**Two-axis tilting platform with a linear actuator**

**Who needs it and why**
- Our automation team points antennas, mirrors and test pieces at fixed instruments. Today this is done by hand with wedges.
- We need an electric platform that swings about a vertical axis and tilts by a linear actuator.
- Our own workshop builds and repairs it: 10 a year.

**Performance**
- Payload 30 kg, centred on the fixing points, its centre of mass up to 100 mm above the mounting face.
- Swing ±170°, at 30°/s or more.
- Tilt from level to vertical (0 to 90°), at 20°/s or more.
- Play about the vertical axis: 3 arcmin at most.
- The load stays where it is when power fails.
- Limit switches and a mechanical stop at every end of travel.

**Size and mass**
- Everything that swings, cables included but payload excluded, stays inside a circle of 800 mm radius.
- Mounting face 600 to 800 mm above the floor when level, for loading by hand.
- 70 kg at most without payload.

**Interfaces**
- Floor: four M10 studs on a 290 mm square.
- Payload: four M6 screws on a 200 mm square, with 9 mm centring sleeves.
- Around these points, a flat non-metallic face at least 350 mm across that doesn't scratch test pieces or drum.
- Supply: 220 V single phase and 24 V DC from our cabinet, which also holds drives, controller and stop circuit.

**Environment**
- Dry, dusty shop floor, inside an existing fence.
- No moving cable may drag over the floor.

**Cost and upkeep**
- Aim: 9,000 euros each for parts and work, at ten a year, with any tooling included.
- Bearings, seals and motors come from common catalogues.

**Design reasoning**

**What the load asks of each axis**

The mounting points need room in front of the hinge, so I put their centre 165 mm from it. With the platform level, the payload's moment is 30 × 9.81 × 0.165 = 49 N m. Plate, boards and a share of the actuator's weight add about 19 N m, so the tilt axis must hold about 68 N m.

As the platform tips forward, a centre of mass 100 mm above the face moves outward. The payload's moment peaks near 47°, at 294 × 0.24 = 71 N m. The actuator's lever must therefore grow with tilt.

The vertical axis carries no weight moment about itself, only inertia, estimated at 8 kg m². Reaching 30°/s in 0.2 s takes 8 × 0.52 / 0.2 = 21 N m.

**Where the cylinder pushes**

The hinge lies across the front of a swinging deck, 626 mm above the floor. This puts the mounting face at 702 mm when level. At 90° the plate's lower edge hangs at 626 − 400 = 226 mm, more than 60 mm above the fixed swing drive.

The cylinder lies back over the deck, with trunnions 412 mm behind the swing axis. It pushes on an eye 264 mm from the hinge. Its length runs from 615 mm at vertical to 942 mm at level, a stroke of 327 mm. The lever is 100 mm at level and about 264 mm near 80°. Level is the worst place: 68 / 0.100 = 680 N.

Pushing at the plate's far edge, 400 mm out, would lower the force at steep angles. But the stroke becomes about 454 mm, the trunnions move back to about 550 mm, and the cables behind the motor sweep past 800 mm. The 264 mm crank stays.

**Force and holding in the tilt axis**

A 400 W servo gives 1.27 N m. On a 16 × 5 ball screw that is 1.27 × 2π / 0.005 × 0.85 = 1,356 N rated, twice the need. Peak is three times that, 4.07 kN. At 20°/s the rod moves at most 0.35 × 264 = 92 mm/s, against 250 mm/s available.

A ball screw runs backwards under load, so the motor's brake must hold it. It needs at most 680 × 0.005 / 2π = 0.54 N m and has 1.5 N m.

The rod is a 25 mm tube with a 19 mm bore, so the screw's tip can run inside it. Taken as a pinned strut 942 mm long, it buckles near 29 kN. Two angular contact bearings carry the thrust. Magnetic switches in the barrel's slots trip 2 mm past each end of the stroke, and rubber buffers stand about 5 mm past it.

The barrel is stock cylinder profile, 65 mm square with a 50 mm bore. We make its end blocks ourselves, so every bearing, seal and screw inside can be replaced in our shop.

**Swinging with a free centre**

A motor upright on the swing axis is the simplest drive. But gearhead, adapter and motor are 324 mm long. Below the bearing, now 168 mm up, they would lift the mounting face from 702 to about 858 mm. They would also fill the centre, which the cables need.

So the drive lies flat. A 30:1 planetary gearhead turns a 20/60 bevel pair, 90:1 in all. That gives 1.27 × 90 × 0.9 = 103 N m rated and 309 N m peak, far above 21 N m. The reserve comes from using the same motor rating, and so the same drive, on both axes.

A crossed roller bearing with an 80 mm bore carries the deck. Near 47°, where the payload reaches out furthest, payload and platform tip it with about 294 × 0.43 + 83 × 0.34 = 155 N m. Its static limit is 50.9 kN × 0.062 m = 3,156 N m. The bore sets its size, since a hollow spindle must pass through it.

The bevel pair costs accuracy. Its 0.1 mm of backlash at a 75 mm pitch radius is 4.6 arcmin, before the gearhead's share. A preloaded rotary table would do better, but the price aim decided for catalogue gears. To reach 3 arcmin, such a table, hollow for the cables, must replace bearing and gears; its ratio, height, weight and price have to be worked out. Shims set the mesh, and approaching each position from one side takes up the play.

**A frame that doesn't lean**

The cylinder pushes the hinge forward. Two bare posts of 35 × 30 mm would bend about 0.9 mm at the hinge under the level load. Over a 100 mm lever that is about half a degree of tilt. A diagonal behind each post turns this into tension: at peak, 2.0 kN / cos 34° = 2.4 kN on 22 × 30 mm beside its holes, under 4 MPa.

The hinge shaft is 25 mm with 20 mm journals. The plate's lugs turn outside the frames on bronze bushes. At peak each lug takes about 2 kN, 12 mm from its support: 25 N m, or 32 MPa.

**A soft face that carries nothing**

Wood and rubber under the payload would creep. Four aluminium pillars, pressed into the plate, therefore end 0.5 mm above the face, and the payload's M6 screws go through them into the plate. Around them lie a 6 mm and a 12 mm plywood octagon, 400 mm over flats, with 8 mm of rubber between to deaden them. Eight countersunk polyamide screws hold them, since steel heads would lie bare in the face. A locating stud near the upper edge would begin 169 mm from the centre, 6 mm inside the clear face that the brief asks for. The sleeves locate the payload, so there is no stud.

**Material and process for ten a year**

Ten sets pay for no mould or casting pattern. Blocks and plates are milled or routed, round parts turned, sheet parts cut by laser.

Mass decides for aluminium 6061 in the two large plates that swing. The deck weighs about 6.4 kg and the payload plate 4.8 kg; in steel they would weigh about 21 kg more together and break the 70 kg limit. Steel stays for the base plate, spindle, shafts, pins and rod.

Most bolted units are located by one round fit and clocked by a dowel in a 7 mm long slot that points to it. The slot takes up scatter in distance, so nothing is reamed at assembly.

**Cables down the middle**

With ±170° of travel, no slip ring is needed. Five cables run under the deck, through the spindle and a tube with a 24 mm bore, into a well below the turntable. A lip seal on the tube keeps gear grease out. Over 0.7 m of loose length, 170° is about 240° per metre; the cables are rated for 360.

All leads except the earth end at a panel on the base plate. Thread sizes and codings keep power and encoder plugs apart.

**Running out of travel**

The drive's speed limit is set to 30°/s over the whole swing. At the motor's 200°/s the deck would carry 44 times the energy, too much for the end buffer, and a slow-down sensor alone could fail. That sensor repeats the limit from 155°; at 171° a limit sensor trips. The brake gives 1.5 × 90 = 135 N m and, once closed, stops the deck in about half a degree. At 173° a 12 mm pin meets a polyurethane buffer. The motor's peak puts 309 / 0.152 = 2.0 kN on it.

**Building and servicing it**

The turntable is built first and set on its block and base plate. Then come the swing drive and the framed deck, whose cables go down the tube as it is seated. The lid closes the well before the pedestal goes on its studs.

The plate slides onto the hinge shaft with one lug fitted; the other slides in under it and is screwed from above. The cylinder follows as a finished unit, then the boards.

The ball nut is greased through a port in the barrel, with the platform at 50° and the plug out.

**Check against the brief**

- Payload 30 kg: met; 680 N needed at level, 1,356 N rated.
- Swing ±170° and tilt 0 to 90°: met; the buffers stand outside both, at 173° and about 5 mm past each end of the 327 mm stroke.
- Speeds: met; 30°/s swing, though the motor could give 200°/s, and at least 54°/s tilt where the lever is longest.
- Play of 3 arcmin: missed; the bevel pair alone has 4.6, and the gearhead adds its share.
- Holding without power: missed once the tilt brake wears. New, it holds 1.5 N m against 0.54 N m, but nothing backs it up: worn, it would let the load sink, so it needs a regular test. A second spring-applied brake of 1.5 N m must grip the screw itself; it pushes coupling and motor back, and whether the 110 mm to spare in the swept radius are enough must be checked.
- Limit switches and stops: fitted at every end of travel, but not yet shown to stop every run. The swing buffer is meant for 30°/s, and the drive's own speed limit keeps the whole swing to that, even if the slow-down sensor fails. A full-speed run with that setting lost is not covered: it carries 8 × 3.49² / 2 = 49 J, and the brake would need 49 / 135 = 0.36 rad, or 21°, to stop it. An overspeed monitor apart from the drive must open the safety relay, or a larger buffer must go in. For the tilt buffers, the blow at 250 mm/s has to be worked out.
- Swept radius 800 mm: met, about 690 with the cable loop; open again once the second brake is in.
- Face height: met, 702 mm with the bevel drive; the rotary table must keep it between 600 and 800.
- Mass 70 kg: met on estimates of 55 to 62 kg, which leave out the rotary table and the second brake; to be weighed with both.
- Floor and payload patterns, supply: met; M10 on 290 mm, M6 on 200 mm with 9 mm seats for the sleeves, motors on 220 V drives, brakes and switches on 24 V. The base is much smaller than the overhang and must be bolted down.
- Face 350 mm across: met; the board is 400 mm across, and flat and free of metal around the payload's pillars. The face's quietness is to be tested.
- Dust: a wiper guards the rod, but there is no bellows; to be tested.
- No dragging cable: met.
- Catalogue parts: met for bearings, seals and motors. The bevel wheel's web and the ball screw's ends are machined to order.
- 9,000 euros: not costed; part prices and workshop hours, with rotary table, second brake and the swing's overspeed monitor or larger buffer, must be added up before release.

**Open points**

The model that follows still lacks these:
- Extra tilt brake: holds up the platform's release.
- Swing without play: holds it up too, until the table is fitted. If it breaks the 9,000 euros, the buyer must choose between price and play.
- Overspeed monitor or larger buffer for the swing: needed before release too.

design.py (build123d, millimetres) builds the pieces and their assembly, and ends with product, the parts list, where each made piece names the folder of its shop programs. Its other words: bodies: what moves as one, the first standing still; joins: how the copies of a body hold; joints: a tree, each at 0 in the pose drawn; loops: pins that close a linkage; couples: gears, screws, belts and cables; cables: drawn only; order: each copy with the way it comes from, and how far; show: about six seconds of the product at work; stands: false if it is held, hung or bolted down; mounted: what a wall, door or bench holds; carries: the load of its use; yearly: how many are made in a year; spec: the ratings, loads, sizes and flows of such a product; drives: what moves each axis; tools: tool points with their payload; unit: two parts of one bought reducer or screw. Part 1 of 4:

FILE: design.py
"""Two-axis tilting platform: a geared turntable swings a framed deck, and a servo cylinder tilts the payload plate."""

import math
from typing import NamedTuple

from build123d import *


# ---------------------------------------------------------------- fits and fasteners
PILOT = 0.04  # play of a centring spigot
RUN = 0.05  # play of a journal in its bush
PRESS = 0.04  # interference of a pressed pin, and of a sintered bush; its bore is sold large, and closes to H7 in its seat
DOWEL_GRIP = 0.02  # the part that keeps a dowel is reamed so much under size
END_PLAY = 0.1  # of rings and rotors, and each side of the shimmed hinge
SIDE_PLAY = 0.25  # each side of a pivot that has no shims
CHROME = 0.02  # plating on rod and hinge shaft
UNDERCUT_R, UNDERCUT_DEPTH = 0.5, 0.2  # run-out for the wheel at a ground shoulder
LEAD_IN = 0.5
PITCH = {3: 0.5, 4: 0.7, 5: 0.8, 6: 1, 8: 1.25, 10: 1.5}
CORE = {3: 2.5, 4: 3.3, 5: 4.2, 6: 5, 8: 6.8, 10: 8.5}
CLEARANCE = {3: 3.4, 4: 4.5, 5: 5.5, 6: 6.6, 8: 9, 10: 11}
COUNTERBORE = {4: 8, 5: 9.5, 6: 11, 8: 14, 10: 17.5}
CAP_HEAD = {4: (7, 3), 5: (8.5, 4), 6: (10, 5), 8: (13, 6), 10: (16, 8)}  # ISO 4762: head, key
BUTTON_HEAD = {4: (7.6, 2.5), 5: (9.5, 3)}  # ISO 7380: head, key
SUNK_HEAD = 2.24  # ISO 10642: head over thread diameter
DRILL_POINT = 140
DOWEL, DOWEL_L = 6, 16
DOWEL_DEPTH = DOWEL_L / 2 + 0.5
DOWEL_SLOT_L, DOWEL_SLOT_W = 7, 6.02
TIE_PIN, TIE_PIN_L = 4, 16
WASHER_T = 1.6

# ---------------------------------------------------------------- base and turntable
BASE, BASE_T, BASE_R = 350, 10, 30
BASE_WINDOW = 200  # opens the cable well from below
ANCHOR_PITCH, ANCHOR_H = 290, 22  # M10 studs are anchored in the foundation; only what stands above the floor is drawn
BLOCK, BLOCK_H, BLOCK_CORNER = 220, 40, 5
BLOCK_PITCH = 198
SUMP_D, SUMP_DEPTH, SUMP_LEAD_IN = 190, 8.5, 1  # centres the housing and catches the gears' spent grease
HOUSING_FLATS, HOUSING_D, HOUSING_H = 196, 214, 154
FOOT_D, FOOT_H, FOOT_PITCH = 258, 40, 164
HOUSING_SPIGOT_H = 8
O_RING_CORD, O_GROOVE_W, O_GROOVE_DEPTH, O_GROOVE_Z = 2.5, 3.15, 2, -5.5
GEAR_ROOM_D, GEAR_ROOM_H, SHOULDER_D = 178, 93, 132
SLEW_BORE, SLEW_D, SLEW_W, SLEW_TRACK, SLEW_ROLLER = 80, 165, 22, 124, 8.8  # crossed roller bearing
SLEW_HOLES, SLEW_INNER_PCD, SLEW_OUTER_PCD, SLEW_SINK = 10, 97, 148, 5.4
SLEW_SEAT_Z, SLEW_SEAT_D = 118, SLEW_D + 2 * PILOT
GREASE_GROOVE_W, GREASE_GROOVE_DEPTH, SLEW_OIL_HOLE = 3, 1.5, 3  # the groove in the seat feeds two holes in the outer ring
SEAL_BORE, SEAL_D, SEAL_W = 140, 170, 12  # DIN 3760 lip seal
SPINDLE_FLANGE_T, SPINDLE_SEAT_D, SPINDLE_L = 18, 114, 39.5
SPINDLE_PILOT_D, SPINDLE_PILOT_H = 76, 4
SPINDLE_HOLLOW_D, SPINDLE_HOLLOW_Z = 66, -14
MODULE, PINION_TEETH, WHEEL_TEETH, FACE_WIDTH, BACKLASH = 2.5, 20, 60, 22, 0.1  # bevel pair, packed with grease
MESH_SHIM, WHEEL_SHIM_D = 0.5, 78  # a shim behind each gear is picked to set the mesh
WHEEL_BORE, WHEEL_WEB, WHEEL_PCD, WHEEL_RIM_Z, WHEEL_PILOT_H = 40, 10, 60, 31, 7
PINION_HUB_D, PINION_BACK, PINION_SCREW_Z = 42, 90, 84
INPUT_Z = 110  # height of the azimuth motor's axis
INPUT_FLANGE, INPUT_FLANGE_T, INPUT_CORNER = 106, 12, 5
INPUT_SPIGOT_D, INPUT_SPIGOT_H, INPUT_BORE = 64, 4, 57
INPUT_SCREWS = ((42, 28), (-28, 45))  # above and beside the axis, where the wall keeps their holes blind
INPUT_O_RING, INPUT_GROOVE_W, GEARHEAD_O_RING = 66, 3, 74  # face seals on both sides of the input flange
GEARHEAD_RATIO = 30
GEARHEAD_FLANGE, GEARHEAD_FLANGE_T, GEARHEAD_PITCH = 104, 10, 82
GEARHEAD_D, GEARHEAD_RING_L, GEARHEAD_TAIL_D, GEARHEAD_TAIL_L = 98, 58, 94, 24
GEARHEAD_PILOT_D, GEARHEAD_PILOT_H, GEARHEAD_REGISTER_D, GEARHEAD_REGISTER_H, GEARHEAD_TAIL_PCD = 80, 5, 70, 3, 82
GEARHEAD_SHAFT_D, GEARHEAD_SHAFT_L, GEARHEAD_NECK_D, GEARHEAD_HUB_D = 20, 55, 30, 36
KEY_W, KEY_L, KEY_SEAT, KEY_Z = 6, 32, 3.5, 73  # DIN 6885 A
PINION_BORE = GEARHEAD_SHAFT_D + 0.04  # keyed, and bonded with retaining compound, which alone holds 400 N m
ADAPTER, ADAPTER_T, ADAPTER_CORNER = 96, 28, 2
ADAPTER_PORT_D, ADAPTER_PORT_Z, HUB_SCREW_R = 13, 13, 11.5

# ---------------------------------------------------------------- cable way down the azimuth axis
WAY_W, WAY_DEPTH, WAY_ANGLE, WAY_FROM = 14, 9.5, 15, 25  # two channels under the deck, between its screws, lead from the window to the spindle
TUBE_D, TUBE_BORE, TUBE_SEAT_D, TUBE_SEAT_L, TUBE_NOSE_L = 32, 24, 30, 25, 14  # keeps the cables out of the gears' grease
TUBE_SEAL_D, TUBE_SEAL_W, TUBE_SEAL_SEAT, TUBE_SEAL_SHOULDER_D = 47, 7, 7.3, 40  # DIN 3760 lip seal
WELL_D, WELL_DEPTH, WELL_EXIT_X, WELL_EXIT = 174, 23, 60, 18  # the cables lie slack in a well under the block
LID_D, LID_T, LID_PCD = 198, 3, 186
P_CLIP_D, P_CLIP_W, P_CLIP_T, P_CLIP_LINER, P_CLIP_REACH = 14, 12, 0.8, 1.5, 14  # closes on a bundle that is 15 across
DECK_CLIPS, BASE_CLIP_Y = ((430, 70, 0), (318, 15, 30)), 124  # x, y and the bundle's angle

# ---------------------------------------------------------------- azimuth end stop
STOP_ANGLE, STOP_R = 135, 152  # the deck's pin stands opposite; it meets the buffer at 173 degrees either way, and squeezes it flat at 175.5
STOP_PIN, STOP_PIN_L, STOP_BUFFER_D, STOP_BUFFER_H = 12, 32, 26, 15
STOP_W, STOP_H, STOP_L, STOP_CORNER, STOP_SCREW_PITCH = 52, 28, 64, 7, 32
STOP_SEAT_R, STOP_Z = 101, 175  # the block sits in a pocket of the housing

# ---------------------------------------------------------------- servo motors, 60 mm frame
MOTOR, MOTOR_FLANGE_T, MOTOR_PCD, MOTOR_PILOT_D, MOTOR_PILOT_H = 60, 8, 70, 50, 3
MOTOR_SHAFT_D, MOTOR_SHAFT_L = 14, 30  # standard for this frame
AZIMUTH_MOTOR_L, CYLINDER_MOTOR_L = 204, 138
MOTOR_TORQUE, MOTOR_RPM, MOTOR_OVERLOAD = 1.27, 3000, 3
STATOR_D, ROTOR_D, MOTOR_TAIL_BORE, MOTOR_SHIELD, MOTOR_TAIL_L = 52, 28, 44, 14, 56
MOTOR_SEAM_FROM_TAIL, SEAM_W, SEAM_DEPTH = 74, 0.8, 0.5  # between the stator's frame and the brake's housing
SOCKET_PAD = (3, 50, 40)  # height, width, length
SOCKET_PITCH, SOCKET_FROM_TAIL, SOCKET_RISE, SOCKET_W, SOCKET_NOSE, SOCKET_FLANGE_T = 26, 14, 19, 24, 20, 4
PLUG_D, PLUG_L = 22, 70
POWER_THREAD, ENCODER_THREAD = 17, 15  # so that neither plug fits the other's socket

# ---------------------------------------------------------------- deck and side frames
DECK_FRONT, DECK_REAR, DECK_W, DECK_T = -140, 450, 280, 20
DECK_SCREWS, DECK_PCD = 12, 120
WINDOW_FROM, WINDOW_TO, WINDOW_W, WINDOW_R = 98, 295, 174, 12
NOTCH_FROM, NOTCH_W = 340, 76  # the cylinder's tail swings through it
BAR, FRAME_T = 35, 30  # section of posts and diagonals
POST_H = 372
POST_SCREW_PITCH, POST_DOWEL_PITCH = 19, 18
HEAD_SCREW_PITCH = (21, 17)
HEAD_R, HEAD_REACH, HEAD_RISE = 18, 84, 26  # nose radius; hinge ahead of the post's back and above its top
DIAGONAL_HOLES, DIAGONAL_HOLE_D, DIAGONAL_HOLE_PITCH = 5, 13, 106.5
TOP_PIN_DROP, FOOT_PIN_X = 10.5, 430
TOP_SCREW_DROP, FOOT_SCREWS_X = 30, (398, 415)
SHAFT_D, PIVOT_D, CENTRE_D = 25, 20, 4
BUSH_D, BUSH_L, SHIM_D, SHIM_T = 26, 20, 28, 2
TAB_AT, TAB_L, TAB_W, TAB_T, TAB_PITCH = 467, 36, 20, 12, 24
TAPE_FROM, TAPE_H, TAPE_T = 9, 56, 0.6
TRUNNION_X, TRUNNION_RISE, TRUNNION_Y = 412, 29, 40

# ---------------------------------------------------------------- platform
TILT = 37
TILT_RANGE, AZIMUTH_RANGE = (0, 90), 170
PLATE_FRONT, PLATE_REAR, PLATE_T, PLATE_RISE = -400, 50, 15, 35
PLATE_POCKET, PLATE_POCKET_DEPTH, PLATE_POCKET_X, PLATE_POCKET_R = (140, 250), 11, -155, 12
CRANK, CRANK_RISE = 264, 5
BOARD, BOARD_X, BOARD_PCD = 400, -165, 300  # a regular octagon on eight screws
UNDER_BOARD_T, MAT_T, FACE_BOARD_T, MAT_INSET = 6, 8, 12, 4
PAYLOAD_PITCH = 200  # the payload stands on four pillars, and its M6 screws go through them into the plate; the boards carry none of it
PILLAR_D, PILLAR_NECK_D, PILLAR_PROUD, PILLAR_SPIGOT_D, PILLAR_SPIGOT_L = 20, 16, 0.5, 10, 6
PILLAR_REGISTER_D, PILLAR_REGISTER_DEPTH = 9, 4  # H7, for the payload's centring sleeves
PAYLOAD_KG = 30

# ---------------------------------------------------------------- electric cylinder; z runs forward from the trunnions, x is up
BARREL, BARREL_L, BARREL_BORE, BARREL_R, BARREL_PITCH = 65, 468, 50, 7, 46.5  # stock profile for electric cylinders, with the screw square of ISO 15552 size 50
BARREL_PLAY, BARREL_LEAD_IN = 0.15, 1  # of spigots and wear rings; bore and key groove are sold drawn to size
CHANNEL_W, CHANNEL_DEPTH, SLOT_D, SLOT_MOUTH, SLOT_Y, SLOT_DEPTH, FLUTE_R, FLUTE_X = 22, 1.5, 4.4, 3, 16, 3, 1.2, 21
GUIDE_KEY_W, GUIDE_KEY_L, GUIDE_KEY_H, GUIDE_KEY_Z, GUIDE_KEY_SEAT, GUIDE_GROOVE = 10, 24, 7, 23, 20.5, 28
GREASE_PORT_Z, GREASE_PORT_THREAD = 255, 10  # with the plate at 50 degrees and the plug out, a gun's pointed nozzle reaches the nipple in the ball nut
PORT_PLUG_D, PORT_PLUG_H, PORT_PLUG_L = 13, 4, 5
REAR_BLOCK_L, REAR_BLOCK_R, REAR_SPIGOT_L = 36, 3, 35.5
COUPLING_ROOM_D, MOTOR_PLATE_PILOT_D, MOTOR_PLATE_PILOT_H = 36, 44, 3
MOTOR_PLATE_T, MOTOR_PLATE_PITCH, PORT_D, PORT_AT = 16, (53, 29), 8, (11, 10)  # a plugged sight hole
KEY_PORT_D = 5  # passes the key for the coupling's screw, and lets the barrel breathe
THRUST_BORE, THRUST_D, THRUST_W, THRUST_Z, THRUST_SHOULDER_D = 12, 32, 10, 32, 26  # two 7201 bearings
BEARING_CAP_D, BEARING_CAP_T, BEARING_CAP_PCD, BEARING_CAP_BORE, BEARING_CAP_SINK = 49.6, 5, 40, 18, 2.4
CAP_SPIGOT_L = 2  # stands longer than its room, so that the screws always clamp the outer rings
LOCK_NUT_D, LOCK_NUT_FACE, LOCK_NUT_T = 22, 17, 5.4
THRUST_SHOULDER_T = 5  # a spacer ring as thick sets the lock nut out in the coupling's room, where its socket fits
REAR_BUFFER_D, REAR_BUFFER_T, BUFFER_RECESS, FRONT_BUFFER_D, FRONT_BUFFER_BORE, FRONT_BUFFER_T = 28, 10, 2, 42, 25.2, 4  # 90 Shore A
SCREW_D, SCREW_LEAD, SCREW_THREAD_L, SCREW_JOURNAL_L, SCREW_END_D, SCREW_END_L, SCREW_TIP_L = 16, 5, 410, 31, 10, 12, 14
SCREW_TIP_KEY = 5  # holds the screw while its lock nut is tightened
NUT_D, NUT_L, NUT_FLANGE_D, NUT_FLANGE_T, NUT_FLATS, NUT_PCD = 28, 50, 48, 10, 40, 38  # DIN 69051 flanged nut
NUT_ANGLES = (45, 90, 135, 225, 270, 315)
NUT_TO_PIN = 543
TIP_GUIDE_D, TIP_GUIDE_L = 18.6, 10
COUPLING_D, HUB_L, JAW_L, SPIDER_BORE, COUPLING_SCREW_R = 30, 11, 13, 10, 11  # jaw coupling, size 14; both shafts end flush with their hubs
PISTON_D, PISTON_L, WEAR_RING_BORE, WEAR_RING_W, WEAR_RING_Z = 49, 56, 46, 6, (2, 48)
MAGNET_BORE, MAGNET_W, MAGNET_Z = 43, 5, 39
ROD_D, ROD_BORE, ROD_THREAD, ROD_THREAD_L, ROD_PITCH = 25, 19, 24, 14, 1.5  # seven turns in the piston hold more than the tube does
PLUG_SEAT_THREAD, PLUG_PITCH, PLUG_SEAT_L, ROD_TAP_L = 20, 1, 22, 25
ROD_COLLAR_T = 19  # from the rod to the clevis
ROD_FLANGE_T, LOCK_COLLAR_T, ROD_FLATS = 6, 11.5, 22  # the clevis is turned in line with the hinge and locked there
ROD_END_THREAD, ROD_END_L = 16, 18  # M16 x 1.5 in the clevis
FRONT_CAP_T, FRONT_SPIGOT_L = 17, 11
ROD_BUSH_D, ROD_BUSH_L, WIPER_D, WIPER_W, WIPER_LIP = 32, 20, 35, 5, 3
TRUNNION_SHANK_D, TRUNNION_SHANK_L = 16, 13
CLEVIS_W, CLEVIS_H, CLEVIS_L, CLEVIS_THROAT = 54, 30, 44, 26
FORK_LEAD_IN = 1.5
PIN_D, PIN_HEAD_D, PIN_HEAD_T, PIN_TAIL = 16, 28, 4, 4
EYE_BUSH_D, EYE_BUSH_L, EYE_FLANGE_D, EYE_FLANGE_T = 22, 12, 28, 3
CLIP_GROOVE_W, CLIP_T, PIN_GROOVE_D, TIP_GROOVE_D = 1.1, 1, 15.2, 9.6  # DIN 471
SWITCH_L, SWITCH_ENTRY = 22, (30, 6, 5.5)  # a switch drops into its slot through a pocket under the barrel
SWITCH_BEYOND = 5  # it senses over 6, so it trips 2 past the stroke and 3 before the buffer

# ---------------------------------------------------------------- sensor and connector brackets
SHEET_T, SHEET_R = 3, 3
SENSOR_BRACKET = (76, 44, 46)  # width, reach, drop
SENSOR_SHELF_Z, SENSOR_SCREW_DROP, SENSOR_SCREW_PITCH = 186, 35, 56
SENSOR_L, SENSOR_GAP = 40, 1
SLOW_R, SLOW_FROM = 115, 155  # the cam's arc covers the inner sensor from this azimuth on, either way; its edge is also the home mark
LIMIT_R, LIMIT_FROM = 131, 171  # its tongue covers one outer sensor for each direction, from this azimuth to beyond the end stop
CAM_W, CAM_SCREW_ANGLE = 12, 18
PANEL = (62, 36, 128)  # width, foot, height
PANEL_AT, PANEL_PITCH, PANEL_FOOT_HOLE = (-75, 143), 34, 22
SERVO_ROWS, SWITCH_ROW, SENSOR_ROW, SENSOR_PITCH, COUPLER_L = (88, 54), 28, 115, 20, 40
POWER_COUPLER, ENCODER_COUPLER, SMALL_COUPLER = (20, 1.5), (16, 1.5), (8, 1)  # thread and pitch
SUPPLY_EARTH_AT, EARTH_AT, PLATE_EARTH_AT = (-104, 143), (-5, 155), (-55, 150)
DECK_EARTH_AT, TAB_LEAD_AT, BOND_EARTH_X = (372, 88), (420, 107), -80
BOND_D, BOND_CLIP_Z, BOND_CLIP_REACH = 3.5, 315, 10

# ---------------------------------------------------------------- places that follow from the sizes
UP, DOWN = (0, 0, 1), (0, 0, -1)
PLUS_X, MINUS_X, PLUS_Y, MINUS_Y = (1, 0, 0), (-1, 0, 0), (0, 1, 0), (0, -1, 0)
ON = (Align.CENTER, Align.CENTER, Align.MIN)
UNDER = (Align.CENTER, Align.CENTER, Align.MAX)
HOUSING_Z = BASE_T + BLOCK_H
SLEW_Z = HOUSING_Z + SLEW_SEAT_Z
SPINDLE_Z = SLEW_Z + SLEW_W
DECK_Z = SPINDLE_Z + SPINDLE_FLANGE_T
DECK_TOP = DECK_Z + DECK_T
WHEEL_BACK = SPINDLE_Z - SPINDLE_L - MESH_SHIM - INPUT_Z
GEARHEAD_X = HOUSING_FLATS / 2 + INPUT_FLANGE_T
GEARHEAD_L = GEARHEAD_FLANGE_T + GEARHEAD_RING_L + GEARHEAD_TAIL_L
FRAME_Y = (DECK_W - FRAME_T) / 2
POST_X, POST_BACK = DECK_FRONT + BAR / 2, DECK_FRONT + BAR
SLOPE = math.atan2(POST_H, DECK_REAR - POST_BACK)
DIAGONAL_L = POST_H / math.sin(SLOPE)
HINGE = Vector(POST_BACK - HEAD_REACH, 0, DECK_TOP + POST_H + HEAD_RISE)
TRUNNION = Vector(TRUNNION_X, 0, DECK_TOP + TRUNNION_RISE)
LUG_Y = DECK_W / 2 + SHIM_T + END_PLAY + BUSH_L / 2
PLATE_W = 2 * LUG_Y + BUSH_L
PLATE_TOP = PLATE_RISE + PLATE_T
BOARD_TOP = PLATE_TOP + UNDER_BOARD_T + MAT_T + FACE_BOARD_T
BARREL_Z = REAR_BLOCK_L / 2
SCREW_Z = THRUST_Z + 2 * THRUST_W
LOCK_NUT_Z = THRUST_Z - THRUST_SHOULDER_T
MOTOR_PLATE_Z = -BARREL_Z - MOTOR_PLATE_T
MOTOR_HUB_Z = MOTOR_PLATE_Z + MOTOR_SHAFT_L - HUB_L
SCREW_HUB_Z = MOTOR_HUB_Z + 2 * HUB_L + JAW_L
ROD_L = NUT_TO_PIN - NUT_FLANGE_T - PISTON_L - ROD_COLLAR_T - CLEVIS_L


def rod_pin(tilt):
    """Centre of the clevis pin with the plate at that angle from level."""
    return HINGE + Vector(-CRANK, 0, CRANK_RISE).rotate(Axis.Y, -tilt)


def cylinder_length(tilt):
    return (rod_pin(tilt) - TRUNNION).length


FORWARD = (rod_pin(TILT) - TRUNNION).normalized()
CYLINDER_UP = FORWARD.rotate(Axis.Y, 90)
NUT_Z = cylinder_length(TILT) - NUT_TO_PIN
STROKE = [cylinder_length(tilt) - cylinder_length(TILT) for tilt in reversed(TILT_RANGE)]


# ---------------------------------------------------------------- holes
class Holes(NamedTuple):
    """A pattern of like holes: their mouths, and the way out of the face."""

    kind: str  # drill, ream or tap
    d: float
    depth: float
    at: list
    out: tuple = UP
    through: bool = True
    head_d: float = 0  # counterbore, or countersink if it has no depth
    head_depth: float = 0
    fine: float = 0  # pitch of a fine thread

    @property
    def pitch(self):
        return self.fine or PITCH[self.d]

    @property
    def drill_d(self):
        if self.kind == "tap":
            return self.d - self.fine if self.fine else CORE[self.d]
        return self.d if self.kind == "drill" else round(self.d) - (0.25 if self.d > 13 else 0.2)

    @property
    def drill_depth(self):
        if self.through or self.kind == "drill":
            return self.depth
        return self.depth + (2.5 * self.pitch if self.kind == "tap" else 0.5)

    @property
    def mouth_d(self):
        """Outer diameter of the countersink or lead-in."""
        if self.head_d:
            return 0 if self.head_depth else self.head_d
        return 0 if self.kind == "drill" else self.d + 0.8

    def places(self, lift=0):
        """Where the heads of its screws bear."""
        return [Plane(origin=p, z_dir=self.out).offset(lift - self.head_depth).location for p in self.at]

    def placed(self, at):
        """The same holes, moved to that location."""
        return self._replace(at=[tuple((at * Pos(p)).position) for p in self.at], out=tuple((at * Pos(self.out)).position - at.position))

    def threads(self):
        ends = [(Vector(p), Vector(p) - Vector(self.out) * self.depth) for p in self.at]
        return [{"male": False, "d": self.d, "pitch": self.pitch, "from": a, "to": b} for a, b in ends]


def tapped(d, depth, at, out=UP, through=False, fine=0):
    return Holes("tap", d, depth, at, out, through, fine=fine)


def reamed(d, depth, at, out=UP, through=False):
    return Holes("ream", d, depth, at, out, through)


def clearance(screw, depth, at, out=UP, sunk=0):
    return Holes("drill", CLEARANCE[screw], depth, at, out, head_d=COUNTERBORE[screw] if sunk else 0, head_depth=sunk)


def countersunk(screw, depth, at, out=UP):
    return Holes("drill", CLEARANCE[screw], depth, at, out, head_d=SUNK_HEAD * screw)


def dowelled(at, out=UP, tight=False):
    return reamed(DOWEL - DOWEL_GRIP * tight, DOWEL_DEPTH, at, out)


def driven(at, thick, out):
    """Dowel holes right through a plate, so that the pins can also be driven from its other side."""
    return reamed(DOWEL - DOWEL_GRIP, thick, at, out, through=True)


def drill(*patterns):
    """Cuts hole patterns into the part that is being built."""
    for holes in patterns:
        with Locations(*[Plane(origin=p, z_dir=holes.out) for p in holes.at]):
            Cylinder(holes.d / 2, holes.depth, align=UNDER, mode=Mode.SUBTRACT)
            if holes.head_depth:
                Cylinder(holes.head_d / 2, holes.head_depth, align=UNDER, mode=Mode.SUBTRACT)
            if holes.mouth_d:
                Cone(holes.d / 4, holes.mouth_d / 2, holes.mouth_d / 2 - holes.d / 4, align=UNDER, mode=Mode.SUBTRACT)
            if not holes.through:
                if holes.drill_depth > holes.depth:
                    Cylinder(holes.drill_d / 2, holes.drill_depth, align=UNDER, mode=Mode.SUBTRACT)
                with Locations((0, 0, -holes.drill_depth)):
                    Cone(0, holes.drill_d / 2, holes.drill_d / 2 / math.tan(math.radians(DRILL_POINT / 2)), align=UNDER, mode=Mode.SUBTRACT)


class DowelSlot(NamedTuple):
    """Takes a dowel that only clocks its part. It points to the round dowel or the pilot that locates the part, so that their distance may scatter."""

    at: tuple
    along: tuple
    depth: float
    out: tuple = UP
    through: bool = False

    def outline(self):
        with BuildSketch(Plane(origin=self.at, x_dir=self.along, z_dir=self.out)) as outline:
            SlotOverall(DOWEL_SLOT_L, DOWEL_SLOT_W)
        return outline.sketch


def radial_slot(at, depth, out=UP, through=False):
    """For the one dowel beside a pilot on the z axis."""
    return DowelSlot(at, (*at[:2], 0), depth, out, through)


def cut_slot(part, slot):
    """Cuts a dowel's slot and its lead-in into the part that is being built."""
    extrude(slot.outline(), amount=-slot.depth, mode=Mode.SUBTRACT)
    chamfer(part.edges(Select.LAST).group_by(Axis(slot.at, slot.out))[-1], LEAD_IN)


def grid(x_pitch, y_pitch, z, x=0, y=0):
    return [(x + i * x_pitch / 2, y + j * y_pitch / 2, z) for i, j in ((1, 1), (-1, 1), (-1, -1), (1, -1))]


def polar(pcd, angles, z, x=0):
    return [(x + pcd / 2 * math.cos(math.radians(a)), pcd / 2 * math.sin(math.radians(a)), z) for a in angles]


def circle(pcd, count, z, start=0, x=0):
    return polar(pcd, [start + 360 * k / count for k in range(count)], z, x)


def turn(profile, undercuts=()):
    """Revolves a section of (diameter, z) points into the part that is being built; an undercut is (diameter, z of its shoulder, way along z)."""
    with BuildSketch(Plane.XZ) as section:
        Polygon(*[(d / 2, z) for d, z in profile], align=None)
        for d, z, way in undercuts:
            with Locations((d / 2 + UNDERCUT_R - UNDERCUT_DEPTH, z + way * UNDERCUT_R)):
                Rectangle(UNDERCUT_R, UNDERCUT_R, align=(Align.MAX, Align.MAX if way > 0 else Align.MIN))
                Circle(UNDERCUT_R, mode=Mode.SUBTRACT)
    revolve(section.sketch, axis=Axis.Z)


def round_step(d, z, height, mode=Mode.ADD):
    """A boss or a bore on the z axis, from z over that height, which may be negative."""
    with Locations((0, 0, z)):
        Cylinder(d / 2, abs(height), align=ON if height > 0 else UNDER, mode=mode)


def lead_in(part, d, z, size=LEAD_IN):
    """Chamfers the round edge of that diameter at height z."""
    rims = part.edges().filter_by(GeomType.CIRCLE).filter_by(lambda e: abs(e.radius - d / 2) < 1e-3 and abs(e.arc_center.Z - z) < 1e-3)
    chamfer(rims, size)


def square(side, corner):
    with BuildSketch() as outline:
        RectangleRounded(side, side, corner)
    return outline.sketch


def groove(outer_d, floor_d, z, width):
    return [(outer_d, z), (floor_d, z), (floor_d, z + width), (outer_d, z + width)]


def centre_hole(z, way):
    """The section of a 60 degree centre in an end that faces that way along z."""
    return [(CENTRE_D, z), (0, z - way * CENTRE_D / 2 * math.sqrt(3))]


SIDES = (-1, 1)  # near, far
C = LEAD_IN  # chamfer in the turned sections below; it takes 2 C off a diameter


# ---------------------------------------------------------------- base
def block_dowels(z):
    return [(s * BLOCK_PITCH / 2, s * 60, z) for s in (1, -1)]


def housing_dowel(z):
    return [(-FOOT_PITCH / 2, 64, z)]


BASE_ANCHORS = clearance(10, BASE_T, grid(ANCHOR_PITCH, ANCHOR_PITCH, BASE_T))
BASE_DOWEL_AT, BASE_SLOT_AT = block_dowels(BASE_T)
BASE_SLOT = DowelSlot(BASE_SLOT_AT, Vector(BASE_DOWEL_AT) - BASE_SLOT_AT, BASE_T, through=True)  # also lets the block grow with warmth
BASE_HOLES = [
    tapped(10, BASE_T, grid(BLOCK_PITCH, BLOCK_PITCH, BASE_T), through=True),
    tapped(5, BASE_T, [(PANEL_AT[0] + PANEL_FOOT_HOLE, PANEL_AT[1] + s * PANEL_PITCH / 2, BASE_T) for s in (1, -1)]
           + [(*at, BASE_T) for at in (EARTH_AT, SUPPLY_EARTH_AT, (WELL_EXIT_X + P_CLIP_REACH, BASE_CLIP_Y))], through=True),
    reamed(DOWEL, BASE_T, [BASE_DOWEL_AT], through=True),
]


def base_outline():
    with BuildSketch() as outline:
        RectangleRounded(BASE, BASE, BASE_R)
        Circle(BASE_WINDOW / 2, mode=Mode.SUBTRACT)
    return outline.sketch


def make_base_plate():
    with BuildPart() as plate:
        extrude(base_outline(), amount=BASE_T)
        drill(BASE_ANCHORS, *BASE_HOLES)
        cut_slot(plate, BASE_SLOT)
    return plate.part


BLOCK_SCREWS = clearance(10, BLOCK_H, grid(BLOCK_PITCH, BLOCK_PITCH, BLOCK_H), sunk=14.5)  # they take all but the last half millimetre of the base plate
BLOCK_HOLES = [BLOCK_SCREWS, tapped(8, 21, grid(FOOT_PITCH, FOOT_PITCH, BLOCK_H)), dowelled(housing_dowel(BLOCK_H), tight=True), dowelled(block_dowels(0), DOWN, tight=True),
               tapped(4, 9, circle(LID_PCD, 4, 0), DOWN)]
SUMP_Z = BLOCK_H - SUMP_DEPTH


def block_outline():
    with BuildSketch() as outline:
        Rectangle(BLOCK, BLOCK)
        chamfer(outline.vertices(), BLOCK_CORNER)
    return outline.sketch


def well_exit():
    with BuildSketch() as outline:
        with Locations((WELL_EXIT_X, WELL_D / 2)):
            SlotCenterToCenter(WELL_D / 2, WELL_EXIT, rotation=90)
    return outline.sketch


def make_adapter_block():
    with BuildPart() as block:
        extrude(block_outline(), amount=BLOCK_H)
        round_step(SUMP_D, BLOCK_H, -SUMP_DEPTH, Mode.SUBTRACT)
        lead_in(block, SUMP_D, BLOCK_H, SUMP_LEAD_IN)
        round_step(WELL_D, 0, WELL_DEPTH, Mode.SUBTRACT)
        extrude(well_exit(), amount=WELL_EXIT, mode=Mode.SUBTRACT)
        round_step(TUBE_SEAL_D, SUMP_Z, -TUBE_SEAL_SEAT, Mode.SUBTRACT)
        lead_in(block, TUBE_SEAL_D, SUMP_Z)
        Hole(TUBE_SEAL_SHOULDER_D / 2)
        drill(*BLOCK_HOLES)
    return block.part


LID_SCREWS = clearance(4, LID_T, circle(LID_PCD, 4, 0), DOWN)


def make_well_lid():
    """The cables slide on it."""
    with BuildPart() as lid:
        Cylinder(LID_D / 2, LID_T, align=ON)
        drill(LID_SCREWS)
    return lid.part


SPIGOT_D = SUMP_D - 2 * PILOT
O_GROOVE_D = SUMP_D - 2 * O_GROOVE_DEPTH
SEAL_SEAT_Z = HOUSING_H - SEAL_W
GREASE_GROOVE = (SLEW_SEAT_D + 2 * GREASE_GROOVE_DEPTH, SLEW_SEAT_Z + (SLEW_W - GREASE_GROOVE_W) / 2, GREASE_GROOVE_W)
HOUSING_PROFILE = [
    (GEAR_ROOM_D + 2 * C, -HOUSING_SPIGOT_H), (SPIGOT_D - 2 * C, -HOUSING_SPIGOT_H), (SPIGOT_D, C - HOUSING_SPIGOT_H),
    (SPIGOT_D, O_GROOVE_Z), (O_GROOVE_D, O_GROOVE_Z), (O_GROOVE_D, O_GROOVE_Z + O_GROOVE_W), (SPIGOT_D, O_GROOVE_Z + O_GROOVE_W),
    (SPIGOT_D, 0), (FOOT_D - 2 * C, 0), (FOOT_D, C), (FOOT_D, FOOT_H - C), (FOOT_D - 2 * C, FOOT_H),
    (HOUSING_D, FOOT_H), (HOUSING_D, HOUSING_H - C), (HOUSING_D - 2 * C, HOUSING_H),
    (SEAL_D + 2 * C, HOUSING_H), (SEAL_D, HOUSING_H - 2 * C), (SEAL_D, SEAL_SEAT_Z), (SLEW_SEAT_D + 2 * C, SEAL_SEAT_Z), (SLEW_SEAT_D, SEAL_SEAT_Z - C),
    *reversed(groove(SLEW_SEAT_D, *GREASE_GROOVE)),
    (SLEW_SEAT_D, SLEW_SEAT_Z), (SHOULDER_D, SLEW_SEAT_Z), (SHOULDER_D, GEAR_ROOM_H), (GEAR_ROOM_D, GEAR_ROOM_H), (GEAR_ROOM_D, C - HOUSING_SPIGOT_H),
]
INPUT_RISE = INPUT_Z - HOUSING_Z
INPUT_WALL = 18
HOUSING_SCREWS = clearance(8, FOOT_H, grid(FOOT_PITCH, FOOT_PITCH, FOOT_H))
HOUSING_NIPPLE = tapped(6, 16, [(-HOUSING_FLATS / 2, 0, SLEW_SEAT_Z + SLEW_W / 2)], MINUS_X, through=True)  # feeds the bearing
HOUSING_SLOT = radial_slot(*housing_dowel(0), DOWEL_DEPTH, DOWN)
HOUSING_HOLES = [
    HOUSING_SCREWS._replace(at=grid(FOOT_PITCH, FOOT_PITCH, 0), out=DOWN),
    tapped(5, 11, circle(SLEW_OUTER_PCD, SLEW_HOLES, SLEW_SEAT_Z)),
    tapped(6, 13, [(HOUSING_FLATS / 2, s * beside, INPUT_RISE + above) for above, beside in INPUT_SCREWS for s in (1, -1)], PLUS_X),
    HOUSING_NIPPLE,
    tapped(5, 11, [(s * SENSOR_SCREW_PITCH / 2, HOUSING_FLATS / 2, SENSOR_SHELF_Z - SENSOR_SCREW_DROP - HOUSING_Z) for s in (1, -1)], PLUS_Y),
]


STOP_SEAT = Rot(0, 0, STOP_ANGLE) * Plane(origin=(STOP_SEAT_R, 0, STOP_Z - HOUSING_Z), x_dir=PLUS_Y, z_dir=PLUS_X).location
STOP_THREADS = tapped(8, 13, [(s * STOP_SCREW_PITCH / 2, 0, 0) for s in SIDES])
STOP_SCREWS = clearance(8, STOP_L, [(x, y, STOP_L) for x, y, _ in STOP_THREADS.at], sunk=10)
STOP_PIN_SEAT = reamed(STOP_PIN - DOWEL_GRIP, STOP_PIN_L - STOP_BUFFER_H, [(0, STOP_H / 2, STOP_R - STOP_SEAT_R)], PLUS_Y)


def stop_section(play=0):
    with BuildSketch() as section:
        RectangleRounded(STOP_W + play, STOP_H + play, STOP_CORNER)
    return section.sketch


def make_stop_block():
    with BuildPart() as block:
        extrude(stop_section(), amount=STOP_L)
        drill(STOP_SCREWS, STOP_PIN_SEAT)
    return block.part


def make_housing():
    with BuildPart() as housing:
        turn(HOUSING_PROFILE)
        Box(HOUSING_FLATS, HOUSING_FLATS, 3 * HOUSING_H, mode=Mode.INTERSECT)
        with Locations(Plane(origin=(HOUSING_FLATS / 2, 0, INPUT_RISE), z_dir=PLUS_X)):
            Cylinder(INPUT_SPIGOT_D / 2, INPUT_WALL, align=UNDER, mode=Mode.SUBTRACT)
            Cone(INPUT_SPIGOT_D / 2 - C, INPUT_SPIGOT_D / 2 + C, 2 * C, align=UNDER, mode=Mode.SUBTRACT)
        extrude(STOP_SEAT * stop_section(END_PLAY), amount=STOP_H, mode=Mode.SUBTRACT)
        drill(*HOUSING_HOLES, STOP_THREADS.placed(STOP_SEAT))
        cut_slot(housing, HOUSING_SLOT)
    return housing.part


def deck_dowel(z):
    return polar(DECK_PCD, [180 + 180 / DECK_SCREWS], z)


def cable_way(side, z, to):
    with BuildSketch(Plane.XY.offset(z)) as outline:
        with PolarLocations((WAY_FROM + to) / 2, 1, start_angle=side * WAY_ANGLE):
            SlotCenterToCenter(to - WAY_FROM, WAY_W)
    return outline.sketch


def wheel_dowel(z):
    return polar(WHEEL_PCD, [30], z)


SPINDLE_TOP, SPINDLE_END = SPINDLE_FLANGE_T + SPINDLE_PILOT_H, -SPINDLE_L - WHEEL_PILOT_H
SPINDLE_PROFILE = [
    (TUBE_SEAT_D, SPINDLE_END + C), (TUBE_SEAT_D + 2 * C, SPINDLE_END), (WHEEL_BORE - PILOT - 2 * C, SPINDLE_END), (WHEEL_BORE - PILOT, SPINDLE_END + C), (WHEEL_BORE - PILOT, -SPINDLE_L),
    (SLEW_BORE - 4 * C, -SPINDLE_L), (SLEW_BORE, 2 * C - SPINDLE_L), (SLEW_BORE, 0), (SPINDLE_SEAT_D, 0), (SPINDLE_SEAT_D, 1),
    (SEAL_BORE - 2 * C, 1), (SEAL_BORE, 1 + C), (SEAL_BORE, SPINDLE_FLANGE_T - 2), (SEAL_BORE - 3 * C, SPINDLE_FLANGE_T),
    (SPINDLE_PILOT_D - PILOT, SPINDLE_FLANGE_T), (SPINDLE_PILOT_D - PILOT, SPINDLE_TOP - C), (SPINDLE_PILOT_D - PILOT - 2 * C, SPINDLE_TOP),
    (SPINDLE_HOLLOW_D + 2 * C, SPINDLE_TOP), (SPINDLE_HOLLOW_D, SPINDLE_TOP - C), (SPINDLE_HOLLOW_D, SPINDLE_HOLLOW_Z),
    (TUBE_SEAT_D + 4 * C, SPINDLE_HOLLOW_Z), (TUBE_SEAT_D, SPINDLE_HOLLOW_Z - 2 * C),
]
SPINDLE_SCREWS = clearance(5, SPINDLE_FLANGE_T, circle(SLEW_INNER_PCD, SLEW_HOLES, SPINDLE_FLANGE_T), sunk=6)
SPINDLE_HOLES = [
    SPINDLE_SCREWS,
    tapped(8, 11, circle(DECK_PCD, DECK_SCREWS, SPINDLE_FLANGE_T)),  # blind: they lie inside the seal
    dowelled(deck_dowel(SPINDLE_FLANGE_T), tight=True),
    tapped(8, 17, circle(WHEEL_PCD, 6, -SPINDLE_L), DOWN),
    dowelled(wheel_dowel(-SPINDLE_L), DOWN, tight=True),
]


def make_spindle():
    with BuildPart() as spindle:
        turn(SPINDLE_PROFILE)
        for side in SIDES:
            extrude(cable_way(side, SPINDLE_FLANGE_T, SPINDLE_PILOT_D / 2), amount=SPINDLE_PILOT_H, mode=Mode.SUBTRACT)
        drill(*SPINDLE_HOLES)
    return spindle.part


TUBE_Z = SPINDLE_Z + SPINDLE_END
TUBE_END = BASE_T + WELL_DEPTH - 1 - TUBE_Z
TUBE_PROFILE = [
    (TUBE_BORE + 2 * C, TUBE_END), (TUBE_SEAT_D - 3, TUBE_END), (TUBE_SEAT_D, TUBE_END + 4), (TUBE_SEAT_D, TUBE_END + TUBE_NOSE_L), (TUBE_D, TUBE_END + TUBE_NOSE_L + 2 * C),
    (TUBE_D, 0), (TUBE_SEAT_D + PRESS, 0), (TUBE_SEAT_D + PRESS, TUBE_SEAT_L - 3 * C), (TUBE_SEAT_D - 2 * C, TUBE_SEAT_L),
    (TUBE_BORE + 4 * C, TUBE_SEAT_L), (TUBE_BORE, TUBE_SEAT_L - 2 * C), (TUBE_BORE, TUBE_END + 2 * C),
]


def make_cable_tube():
    with BuildPart() as tube:
        turn(TUBE_PROFILE)
    return tube.part


WHEEL_SHIM_HOLES = [
    Holes("drill", WHEEL_BORE + 0.5, MESH_SHIM, [(0, 0, MESH_SHIM)]),
    clearance(8, MESH_SHIM, circle(WHEEL_PCD, 6, MESH_SHIM)),
    clearance(DOWEL, MESH_SHIM, wheel_dowel(MESH_SHIM)),
]


def make_wheel_shim():
    with BuildPart() as shim:
        Cylinder(WHEEL_SHIM_D / 2, MESH_SHIM, align=ON)
        drill(*WHEEL_SHIM_HOLES)
    return shim.part


REGISTER_FLOOR = INPUT_FLANGE_T - GEARHEAD_PILOT_H - O_GROOVE_DEPTH
INPUT_FLANGE_SCREWS = clearance(6, INPUT_FLANGE_T, [(above, s * beside, INPUT_FLANGE_T) for above, beside in INPUT_SCREWS for s in (1, -1)], sunk=6.5)
INPUT_FLANGE_HOLES = [INPUT_FLANGE_SCREWS, tapped(6, INPUT_FLANGE_T, grid(GEARHEAD_PITCH, GEARHEAD_PITCH, INPUT_FLANGE_T), through=True)]


def make_input_flange():
    with BuildPart() as flange:
        extrude(square(INPUT_FLANGE, INPUT_CORNER), amount=INPUT_FLANGE_T)
        with BuildSketch():
            Circle(INPUT_O_RING / 2 + INPUT_GROOVE_W)
            Circle(INPUT_O_RING / 2, mode=Mode.SUBTRACT)
        extrude(amount=O_GROOVE_DEPTH, mode=Mode.SUBTRACT)
        round_step(INPUT_SPIGOT_D - PILOT, 0, -INPUT_SPIGOT_H)
        round_step(INPUT_BORE, -INPUT_SPIGOT_H, INPUT_SPIGOT_H + INPUT_FLANGE_T, Mode.SUBTRACT)
        round_step(GEARHEAD_PILOT_D, REGISTER_FLOOR, INPUT_FLANGE_T, Mode.SUBTRACT)
        lead_in(flange, GEARHEAD_PILOT_D, INPUT_FLANGE_T)
        lead_in(flange, INPUT_SPIGOT_D - PILOT, -INPUT_SPIGOT_H)
        drill(*INPUT_FLANGE_HOLES)
    return flange.part


def gearhead_tail_holes(z):
    return circle(GEARHEAD_TAIL_PCD, 4, z, start=22.5)


ADAPTER_SCREWS = clearance(5, ADAPTER_T, gearhead_tail_holes(ADAPTER_T), sunk=8)
ADAPTER_HOLES = [
    ADAPTER_SCREWS,
    tapped(5, 14, circle(MOTOR_PCD, 4, ADAPTER_T, start=45)),
    Holes("drill", ADAPTER_PORT_D, ADAPTER / 2 - 12, [(HUB_SCREW_R, ADAPTER / 2, ADAPTER_PORT_Z)], PLUS_Y),  # reaches the clamp screw
]


def make_motor_adapter():
    with BuildPart() as adapter:
        extrude(square(ADAPTER, ADAPTER_CORNER), amount=ADAPTER_T)
        round_step(MOTOR_PILOT_D, 0, ADAPTER_T, Mode.SUBTRACT)
        round_step(GEARHEAD_REGISTER_D, 0, GEARHEAD_REGISTER_H + LEAD_IN, Mode.SUBTRACT)
        lead_in(adapter, MOTOR_PILOT_D, ADAPTER_T)
        lead_in(adapter, GEARHEAD_REGISTER_D, 0)
        drill(*ADAPTER_HOLES)
    return adapter.part


def angle_bracket(width, foot, height):
    """A bent angle: its foot lies on z = 0 along +x, its upright stands against x = 0."""
    with BuildSketch(Plane.XZ) as section:
        Polygon((0, 0), (foot, 0), (foot, SHEET_T), (SHEET_T, SHEET_T), (SHEET_T, height), (0, height), align=None)
        fillet(section.vertices().sort_by_distance((0, 0, 0))[0], SHEET_R + SHEET_T)
        fillet(section.vertices().sort_by_distance((SHEET_T, SHEET_T, 0))[0], SHEET_R)
    extrude(section.sketch, amount=width / 2, both=True)


SENSORS = polar(2 * SLOW_R, [90], 0) + polar(2 * LIMIT_R, [90 - s * (180 - LIMIT_FROM) / 2 for s in SIDES], 0)
SENSOR_BRACKET_SCREWS = clearance(5, SHEET_T, [(SHEET_T, s * SENSOR_SCREW_PITCH / 2, SENSOR_SCREW_DROP) for s in (1, -1)], PLUS_X)
SENSOR_BRACKET_SEATS = tapped(8, SHEET_T, [(y - HOUSING_FLATS / 2, x, 0) for x, y, _ in SENSORS], DOWN, through=True, fine=1)


def make_sensor_bracket():
    with BuildPart() as bracket:
        angle_bracket(*SENSOR_BRACKET)
        drill(SENSOR_BRACKET_SCREWS, SENSOR_BRACKET_SEATS)
    return bracket.part


CAM_SCREWS = countersunk(3, SHEET_T, polar(2 * SLOW_R, [s * CAM_SCREW_ANGLE for s in SIDES], 0), DOWN)
CAM_SEAT = Rot(0, 0, -90)  # opposite the sensors


def cam_outline():
    with BuildSketch() as outline:
        for reach, half in ((SLOW_R, 180 - SLOW_FROM), (LIMIT_R, (180 - LIMIT_FROM) / 2)):
            with BuildLine():
                inner, outer = [CenterArc((0, 0), r, -half, 2 * half) for r in (SLOW_R - CAM_W / 2, reach + CAM_W / 2)]
                Line(inner @ 0, outer @ 0)
                Line(inner @ 1, outer @ 1)
            make_face()
    return outline.sketch


def make_sensor_cam():
    with BuildPart() as cam:
        extrude(cam_outline(), amount=SHEET_T)
        drill(CAM_SCREWS)
    return cam.part


def coupler_holes(coupler, places):
    return Holes("drill", coupler[0] + 0.5, SHEET_T, [(SHEET_T, y, z) for y, z in places], PLUS_X)


PANEL_SCREWS = clearance(5, SHEET_T, [(PANEL_FOOT_HOLE, s * PANEL_PITCH / 2, SHEET_T) for s in (1, -1)])
POWER_COUPLERS = coupler_holes(POWER_COUPLER, [(PANEL_PITCH / 2, z) for z in SERVO_ROWS])
ENCODER_COUPLERS = coupler_holes(ENCODER_COUPLER, [(-PANEL_PITCH / 2, z) for z in SERVO_ROWS])
SMALL_COUPLERS = coupler_holes(SMALL_COUPLER, [(k * SENSOR_PITCH, SENSOR_ROW) for k in (-1, 0, 1)] + [(s * PANEL_PITCH / 2, SWITCH_ROW) for s in SIDES])


def make_connector_panel():
    with BuildPart() as panel:
        angle_bracket(*PANEL)
        drill(PANEL_SCREWS, POWER_COUPLERS, ENCODER_COUPLERS, SMALL_COUPLERS)
    return panel.part


# ---------------------------------------------------------------- pivot blocks: hinge lugs, rod eye, trunnion brackets
class Pivot(NamedTuple):
    """A round-ended block on a foot. Its bore runs along z, and its sole lies at y = -rise."""

    radius: float
    rise: float
    foot_l: float
    foot_t: float
    thick: float
    bore: float
    screw_pitch: float
    dowel_pitch: float
    root: float  # radius that the mill leaves between block and foot

    def sole(self, pitch, y=0):
        return [(s * pitch / 2, y - self.rise, 0) for s in (1, -1)]

    @property
    def dowel_hole(self):
        return dowelled(self.sole(self.dowel_pitch)[:1], MINUS_Y)

    @property
    def dowel_slot(self):
        return DowelSlot(self.sole(self.dowel_pitch)[1], PLUS_X, DOWEL_DEPTH, MINUS_Y)


LUG = Pivot(27.5, PLATE_RISE, 85, 13, BUSH_L, BUSH_D, 44, 70, 4.5)
EYE = Pivot(22, PLATE_RISE - CRANK_RISE, 68, 13, 20, EYE_BUSH_D, 32, 56, 4.5)
BRACKET = Pivot(24, TRUNNION_RISE, 76, 12, BUSH_L, BUSH_D, 61, 30, 0)
LUG_HOLES = [tapped(8, 17, LUG.sole(LUG.screw_pitch), MINUS_Y), LUG.dowel_hole]
EYE_HOLES = [tapped(8, 16, EYE.sole(EYE.screw_pitch), MINUS_Y), EYE.dowel_hole]
BRACKET_SCREWS = clearance(6, BRACKET.foot_t, BRACKET.sole(BRACKET.screw_pitch, BRACKET.foot_t), PLUS_Y, sunk=6)
BRACKET_HOLES = [BRACKET_SCREWS, BRACKET.dowel_hole]


def pivot_outline(pivot):
    with BuildSketch() as outline:
        Circle(pivot.radius)
        Rectangle(2 * pivot.radius, pivot.rise, align=(Align.CENTER, Align.MAX))
        with Locations((0, -pivot.rise)):
            Rectangle(pivot.foot_l, pivot.foot_t, align=(Align.CENTER, Align.MIN))
        if pivot.root:
            fillet(outline.vertices().sort_by_distance((0, pivot.foot_t - pivot.rise, 0)).filter_by(lambda v: v.Y < -1)[:2], pivot.root)
    return outline.sketch

def pivot_block(pivot, holes):
    with BuildPart() as block:
        extrude(pivot_outline(pivot), amount=pivot.thick / 2, both=True)
        Hole(pivot.bore / 2)
        for side in (1, -1):
            lead_in(block, pivot.bore, side * pivot.thick / 2)
        drill(*holes)
        cut_slot(block, pivot.dowel_slot)
    return block.part


def make_hinge_lug():
    return pivot_block(LUG, LUG_HOLES)


def make_rod_eye():
    return pivot_block(EYE, EYE_HOLES)


def make_trunnion_bracket():
    return pivot_block(BRACKET, BRACKET_HOLES)


# ---------------------------------------------------------------- deck and frames
BRACKET_Y = TRUNNION_Y + BRACKET.thick / 2
DECK_RING = clearance(8, DECK_T, circle(DECK_PCD, DECK_SCREWS, DECK_T), sunk=9)
DECK_FRAME_SCREWS = clearance(6, DECK_T, [(x, s * FRAME_Y, 0) for s in SIDES for x in (POST_X - POST_SCREW_PITCH / 2, POST_X + POST_SCREW_PITCH / 2, *FOOT_SCREWS_X)], DOWN, sunk=7)
DECK_DOWELS = dowelled([(POST_X, s * FRAME_Y + k * POST_DOWEL_PITCH / 2, DECK_T) for s in SIDES for k in SIDES], tight=True)
BRACKET_DOWELS = driven([(TRUNNION_X + k * BRACKET.dowel_pitch / 2, s * BRACKET_Y, DECK_T) for s in SIDES for k in SIDES], DECK_T, UP)
DECK_TIE_PINS = reamed(TIE_PIN, TIE_PIN_L / 2 + 0.5, [(FOOT_PIN_X, s * FRAME_Y, DECK_T) for s in SIDES])
DECK_STOP_PIN = reamed(STOP_PIN - DOWEL_GRIP, STOP_BUFFER_H, polar(2 * STOP_R, [STOP_ANGLE - 180], 0), DOWN)
DECK_CLIP_SEATS = [Pos(x, y) * Rot(0, 0, angle + 90) * Rot(180, 0, 0) for x, y, angle in DECK_CLIPS]
DECK_LEAD_SCREWS = tapped(5, 11, [(*at, 0) for at in (DECK_EARTH_AT, TAB_LEAD_AT)] + [tuple((at * Pos(P_CLIP_REACH, 0)).position) for at in DECK_CLIP_SEATS], DOWN)
BOND_EARTH = tapped(5, 11, [(BOND_EARTH_X, DECK_W / 2, DECK_T / 2)], PLUS_Y)
DECK_SLOT = radial_slot(*deck_dowel(0), DOWEL_DEPTH, DOWN)
DECK_HOLES = [
    DECK_RING, DECK_FRAME_SCREWS, DECK_DOWELS, BRACKET_DOWELS, DECK_TIE_PINS, DECK_STOP_PIN, DECK_LEAD_SCREWS, BOND_EARTH,
    tapped(3, 9, CAM_SCREWS.placed(CAM_SEAT).at, DOWN),
    tapped(6, 13, grid(BRACKET.screw_pitch, 2 * BRACKET_Y, DECK_T, x=TRUNNION_X)),
]
WAY_TO = WINDOW_FROM + WAY_W / 2


def deck_outline():
    with BuildSketch() as outline:
        with Locations((DECK_FRONT, 0)):
            Rectangle(DECK_REAR - DECK_FRONT, DECK_W, align=(Align.MIN, Align.CENTER))
        with Locations((WINDOW_FROM, 0)):
            RectangleRounded(WINDOW_TO - WINDOW_FROM, WINDOW_W, WINDOW_R, align=(Align.MIN, Align.CENTER), mode=Mode.SUBTRACT)
        with Locations((NOTCH_FROM, 0)):
            RectangleRounded(DECK_REAR, NOTCH_W, WINDOW_R, align=(Align.MIN, Align.CENTER), mode=Mode.SUBTRACT)
    return outline.sketch


def make_deck():
    with BuildPart() as deck:
        extrude(deck_outline(), amount=DECK_T)
        round_step(SPINDLE_PILOT_D, 0, WAY_DEPTH, Mode.SUBTRACT)
        lead_in(deck, SPINDLE_PILOT_D, 0)
        for side in SIDES:
            extrude(cable_way(side, 0, WAY_TO), amount=WAY_DEPTH, mode=Mode.SUBTRACT)
        drill(*DECK_HOLES)
        cut_slot(deck, DECK_SLOT)
    return deck.part


POST_CROSS_SCREW = clearance(8, BAR, [(-BAR / 2, 0, POST_H - TOP_SCREW_DROP)], MINUS_X, sunk=9)
POST_TIE_PIN = reamed(TIE_PIN, TIE_PIN_L / 2 + 0.5, [(BAR / 2, 0, POST_H - TOP_PIN_DROP)], PLUS_X)
POST_CLIP_SCREW = tapped(5, 11, [(BOND_CLIP_REACH, FRAME_T / 2, BOND_CLIP_Z)], PLUS_Y)
POST_END_HOLES = [
    tapped(6, 15, [(s * POST_SCREW_PITCH / 2, 0, 0) for s in SIDES], DOWN),
    dowelled([(0, s * POST_DOWEL_PITCH / 2, 0) for s in SIDES], DOWN),
    tapped(5, 14, grid(*HEAD_SCREW_PITCH, POST_H)),
    dowelled([(0, 0, POST_H)], tight=True),
]


def make_post():
    with BuildPart() as post:
        Box(BAR, FRAME_T, POST_H, align=ON)
        drill(POST_CROSS_SCREW, POST_TIE_PIN, POST_CLIP_SCREW, *POST_END_HOLES)
    return post.part


HEAD_POST_X = HEAD_REACH - BAR / 2
HEAD_SCREWS = clearance(5, HEAD_R + HEAD_RISE, grid(*HEAD_SCREW_PITCH, HEAD_R, x=HEAD_POST_X), sunk=5.5)
HEAD_SET_SCREW = tapped(5, HEAD_R - 6, [(-HEAD_R, 0, 0)], MINUS_X, through=True)
HEAD_HOLES = [HEAD_SCREWS, HEAD_SET_SCREW, dowelled([(HEAD_POST_X, 0, -HEAD_RISE)], DOWN)]


def head_outline():
    heel = Vector(HEAD_REACH - BAR, -HEAD_RISE)
    chin = Vector(HEAD_R, 0).rotate(Axis.Z, math.degrees(math.atan2(heel.Y, heel.X) - math.acos(HEAD_R / heel.length)))
    with BuildSketch(Plane.XZ) as outline:
        with BuildLine():
            Polyline(chin, heel, (HEAD_REACH, -HEAD_RISE), (HEAD_REACH, HEAD_R), (0, HEAD_R))
            ThreePointArc((0, HEAD_R), (-HEAD_R, 0), chin)
        make_face()
    return outline.sketch


def make_head():
    with BuildPart() as head:
        extrude(head_outline(), amount=FRAME_T / 2, both=True)
        with Locations(Plane.XZ):
            Hole(PIVOT_D / 2)
        chamfer(head.edges().filter_by(GeomType.CIRCLE).group_by(SortBy.RADIUS)[0], LEAD_IN)
        drill(*HEAD_HOLES)
    return head.part


def on_diagonal(back, drop):
    """A point so far behind and below the diagonal's top corner, in the bar's own coordinates."""
    return tuple(Vector(back, 0, -drop).rotate(Axis.Y, -math.degrees(SLOPE)))


DIAGONAL_TOP_WAY, DIAGONAL_FOOT_WAY = on_diagonal(-1, 0), on_diagonal(0, 1)
DIAGONAL_SIDE_HOLES = [
    Holes("drill", DIAGONAL_HOLE_D, FRAME_T, [(DIAGONAL_L / 2 + (k - DIAGONAL_HOLES // 2) * DIAGONAL_HOLE_PITCH, FRAME_T / 2, -BAR / 2) for k in range(DIAGONAL_HOLES)], PLUS_Y),
    tapped(4, 12, [(TAB_AT + s * TAB_PITCH / 2, FRAME_T / 2, -TAB_T / 2) for s in SIDES], PLUS_Y),
]
DIAGONAL_END_HOLES = [  # the pins are pressed in from the joint faces; their holes go through, so that they can be punched out
    tapped(8, 17, [on_diagonal(0, TOP_SCREW_DROP)], DIAGONAL_TOP_WAY),
    reamed(TIE_PIN - DOWEL_GRIP, 20, [on_diagonal(0, TOP_PIN_DROP)], DIAGONAL_TOP_WAY, through=True),
    tapped(6, 14, [on_diagonal(x - POST_BACK, POST_H) for x in FOOT_SCREWS_X], DIAGONAL_FOOT_WAY),
    reamed(TIE_PIN - DOWEL_GRIP, 16, [on_diagonal(FOOT_PIN_X - POST_BACK, POST_H)], DIAGONAL_FOOT_WAY, through=True),
]
DIAGONAL_CORNERS = [(0, 0), (BAR * math.tan(SLOPE), -BAR), (DIAGONAL_L - BAR / math.tan(SLOPE), -BAR), (DIAGONAL_L, 0)]


def diagonal_outline():
    with BuildSketch(Plane.XZ) as outline:
        Polygon(*DIAGONAL_CORNERS, align=None)
    return outline.sketch


def make_diagonal():
    with BuildPart() as diagonal:
        extrude(diagonal_outline(), amount=FRAME_T / 2, both=True)
        drill(*DIAGONAL_SIDE_HOLES, *DIAGONAL_END_HOLES)
    return diagonal.part


TAB_SCREWS = clearance(4, TAB_W, [(s * TAB_PITCH / 2, TAB_W, -TAB_T / 2) for s in SIDES], PLUS_Y)
TAB_EARTH = tapped(5, TAB_T, [(0, TAB_W - 7, 0)], through=True)


def tab_outline():
    with BuildSketch() as outline:
        Rectangle(TAB_L, TAB_W, align=(Align.CENTER, Align.MIN))
    return outline.sketch
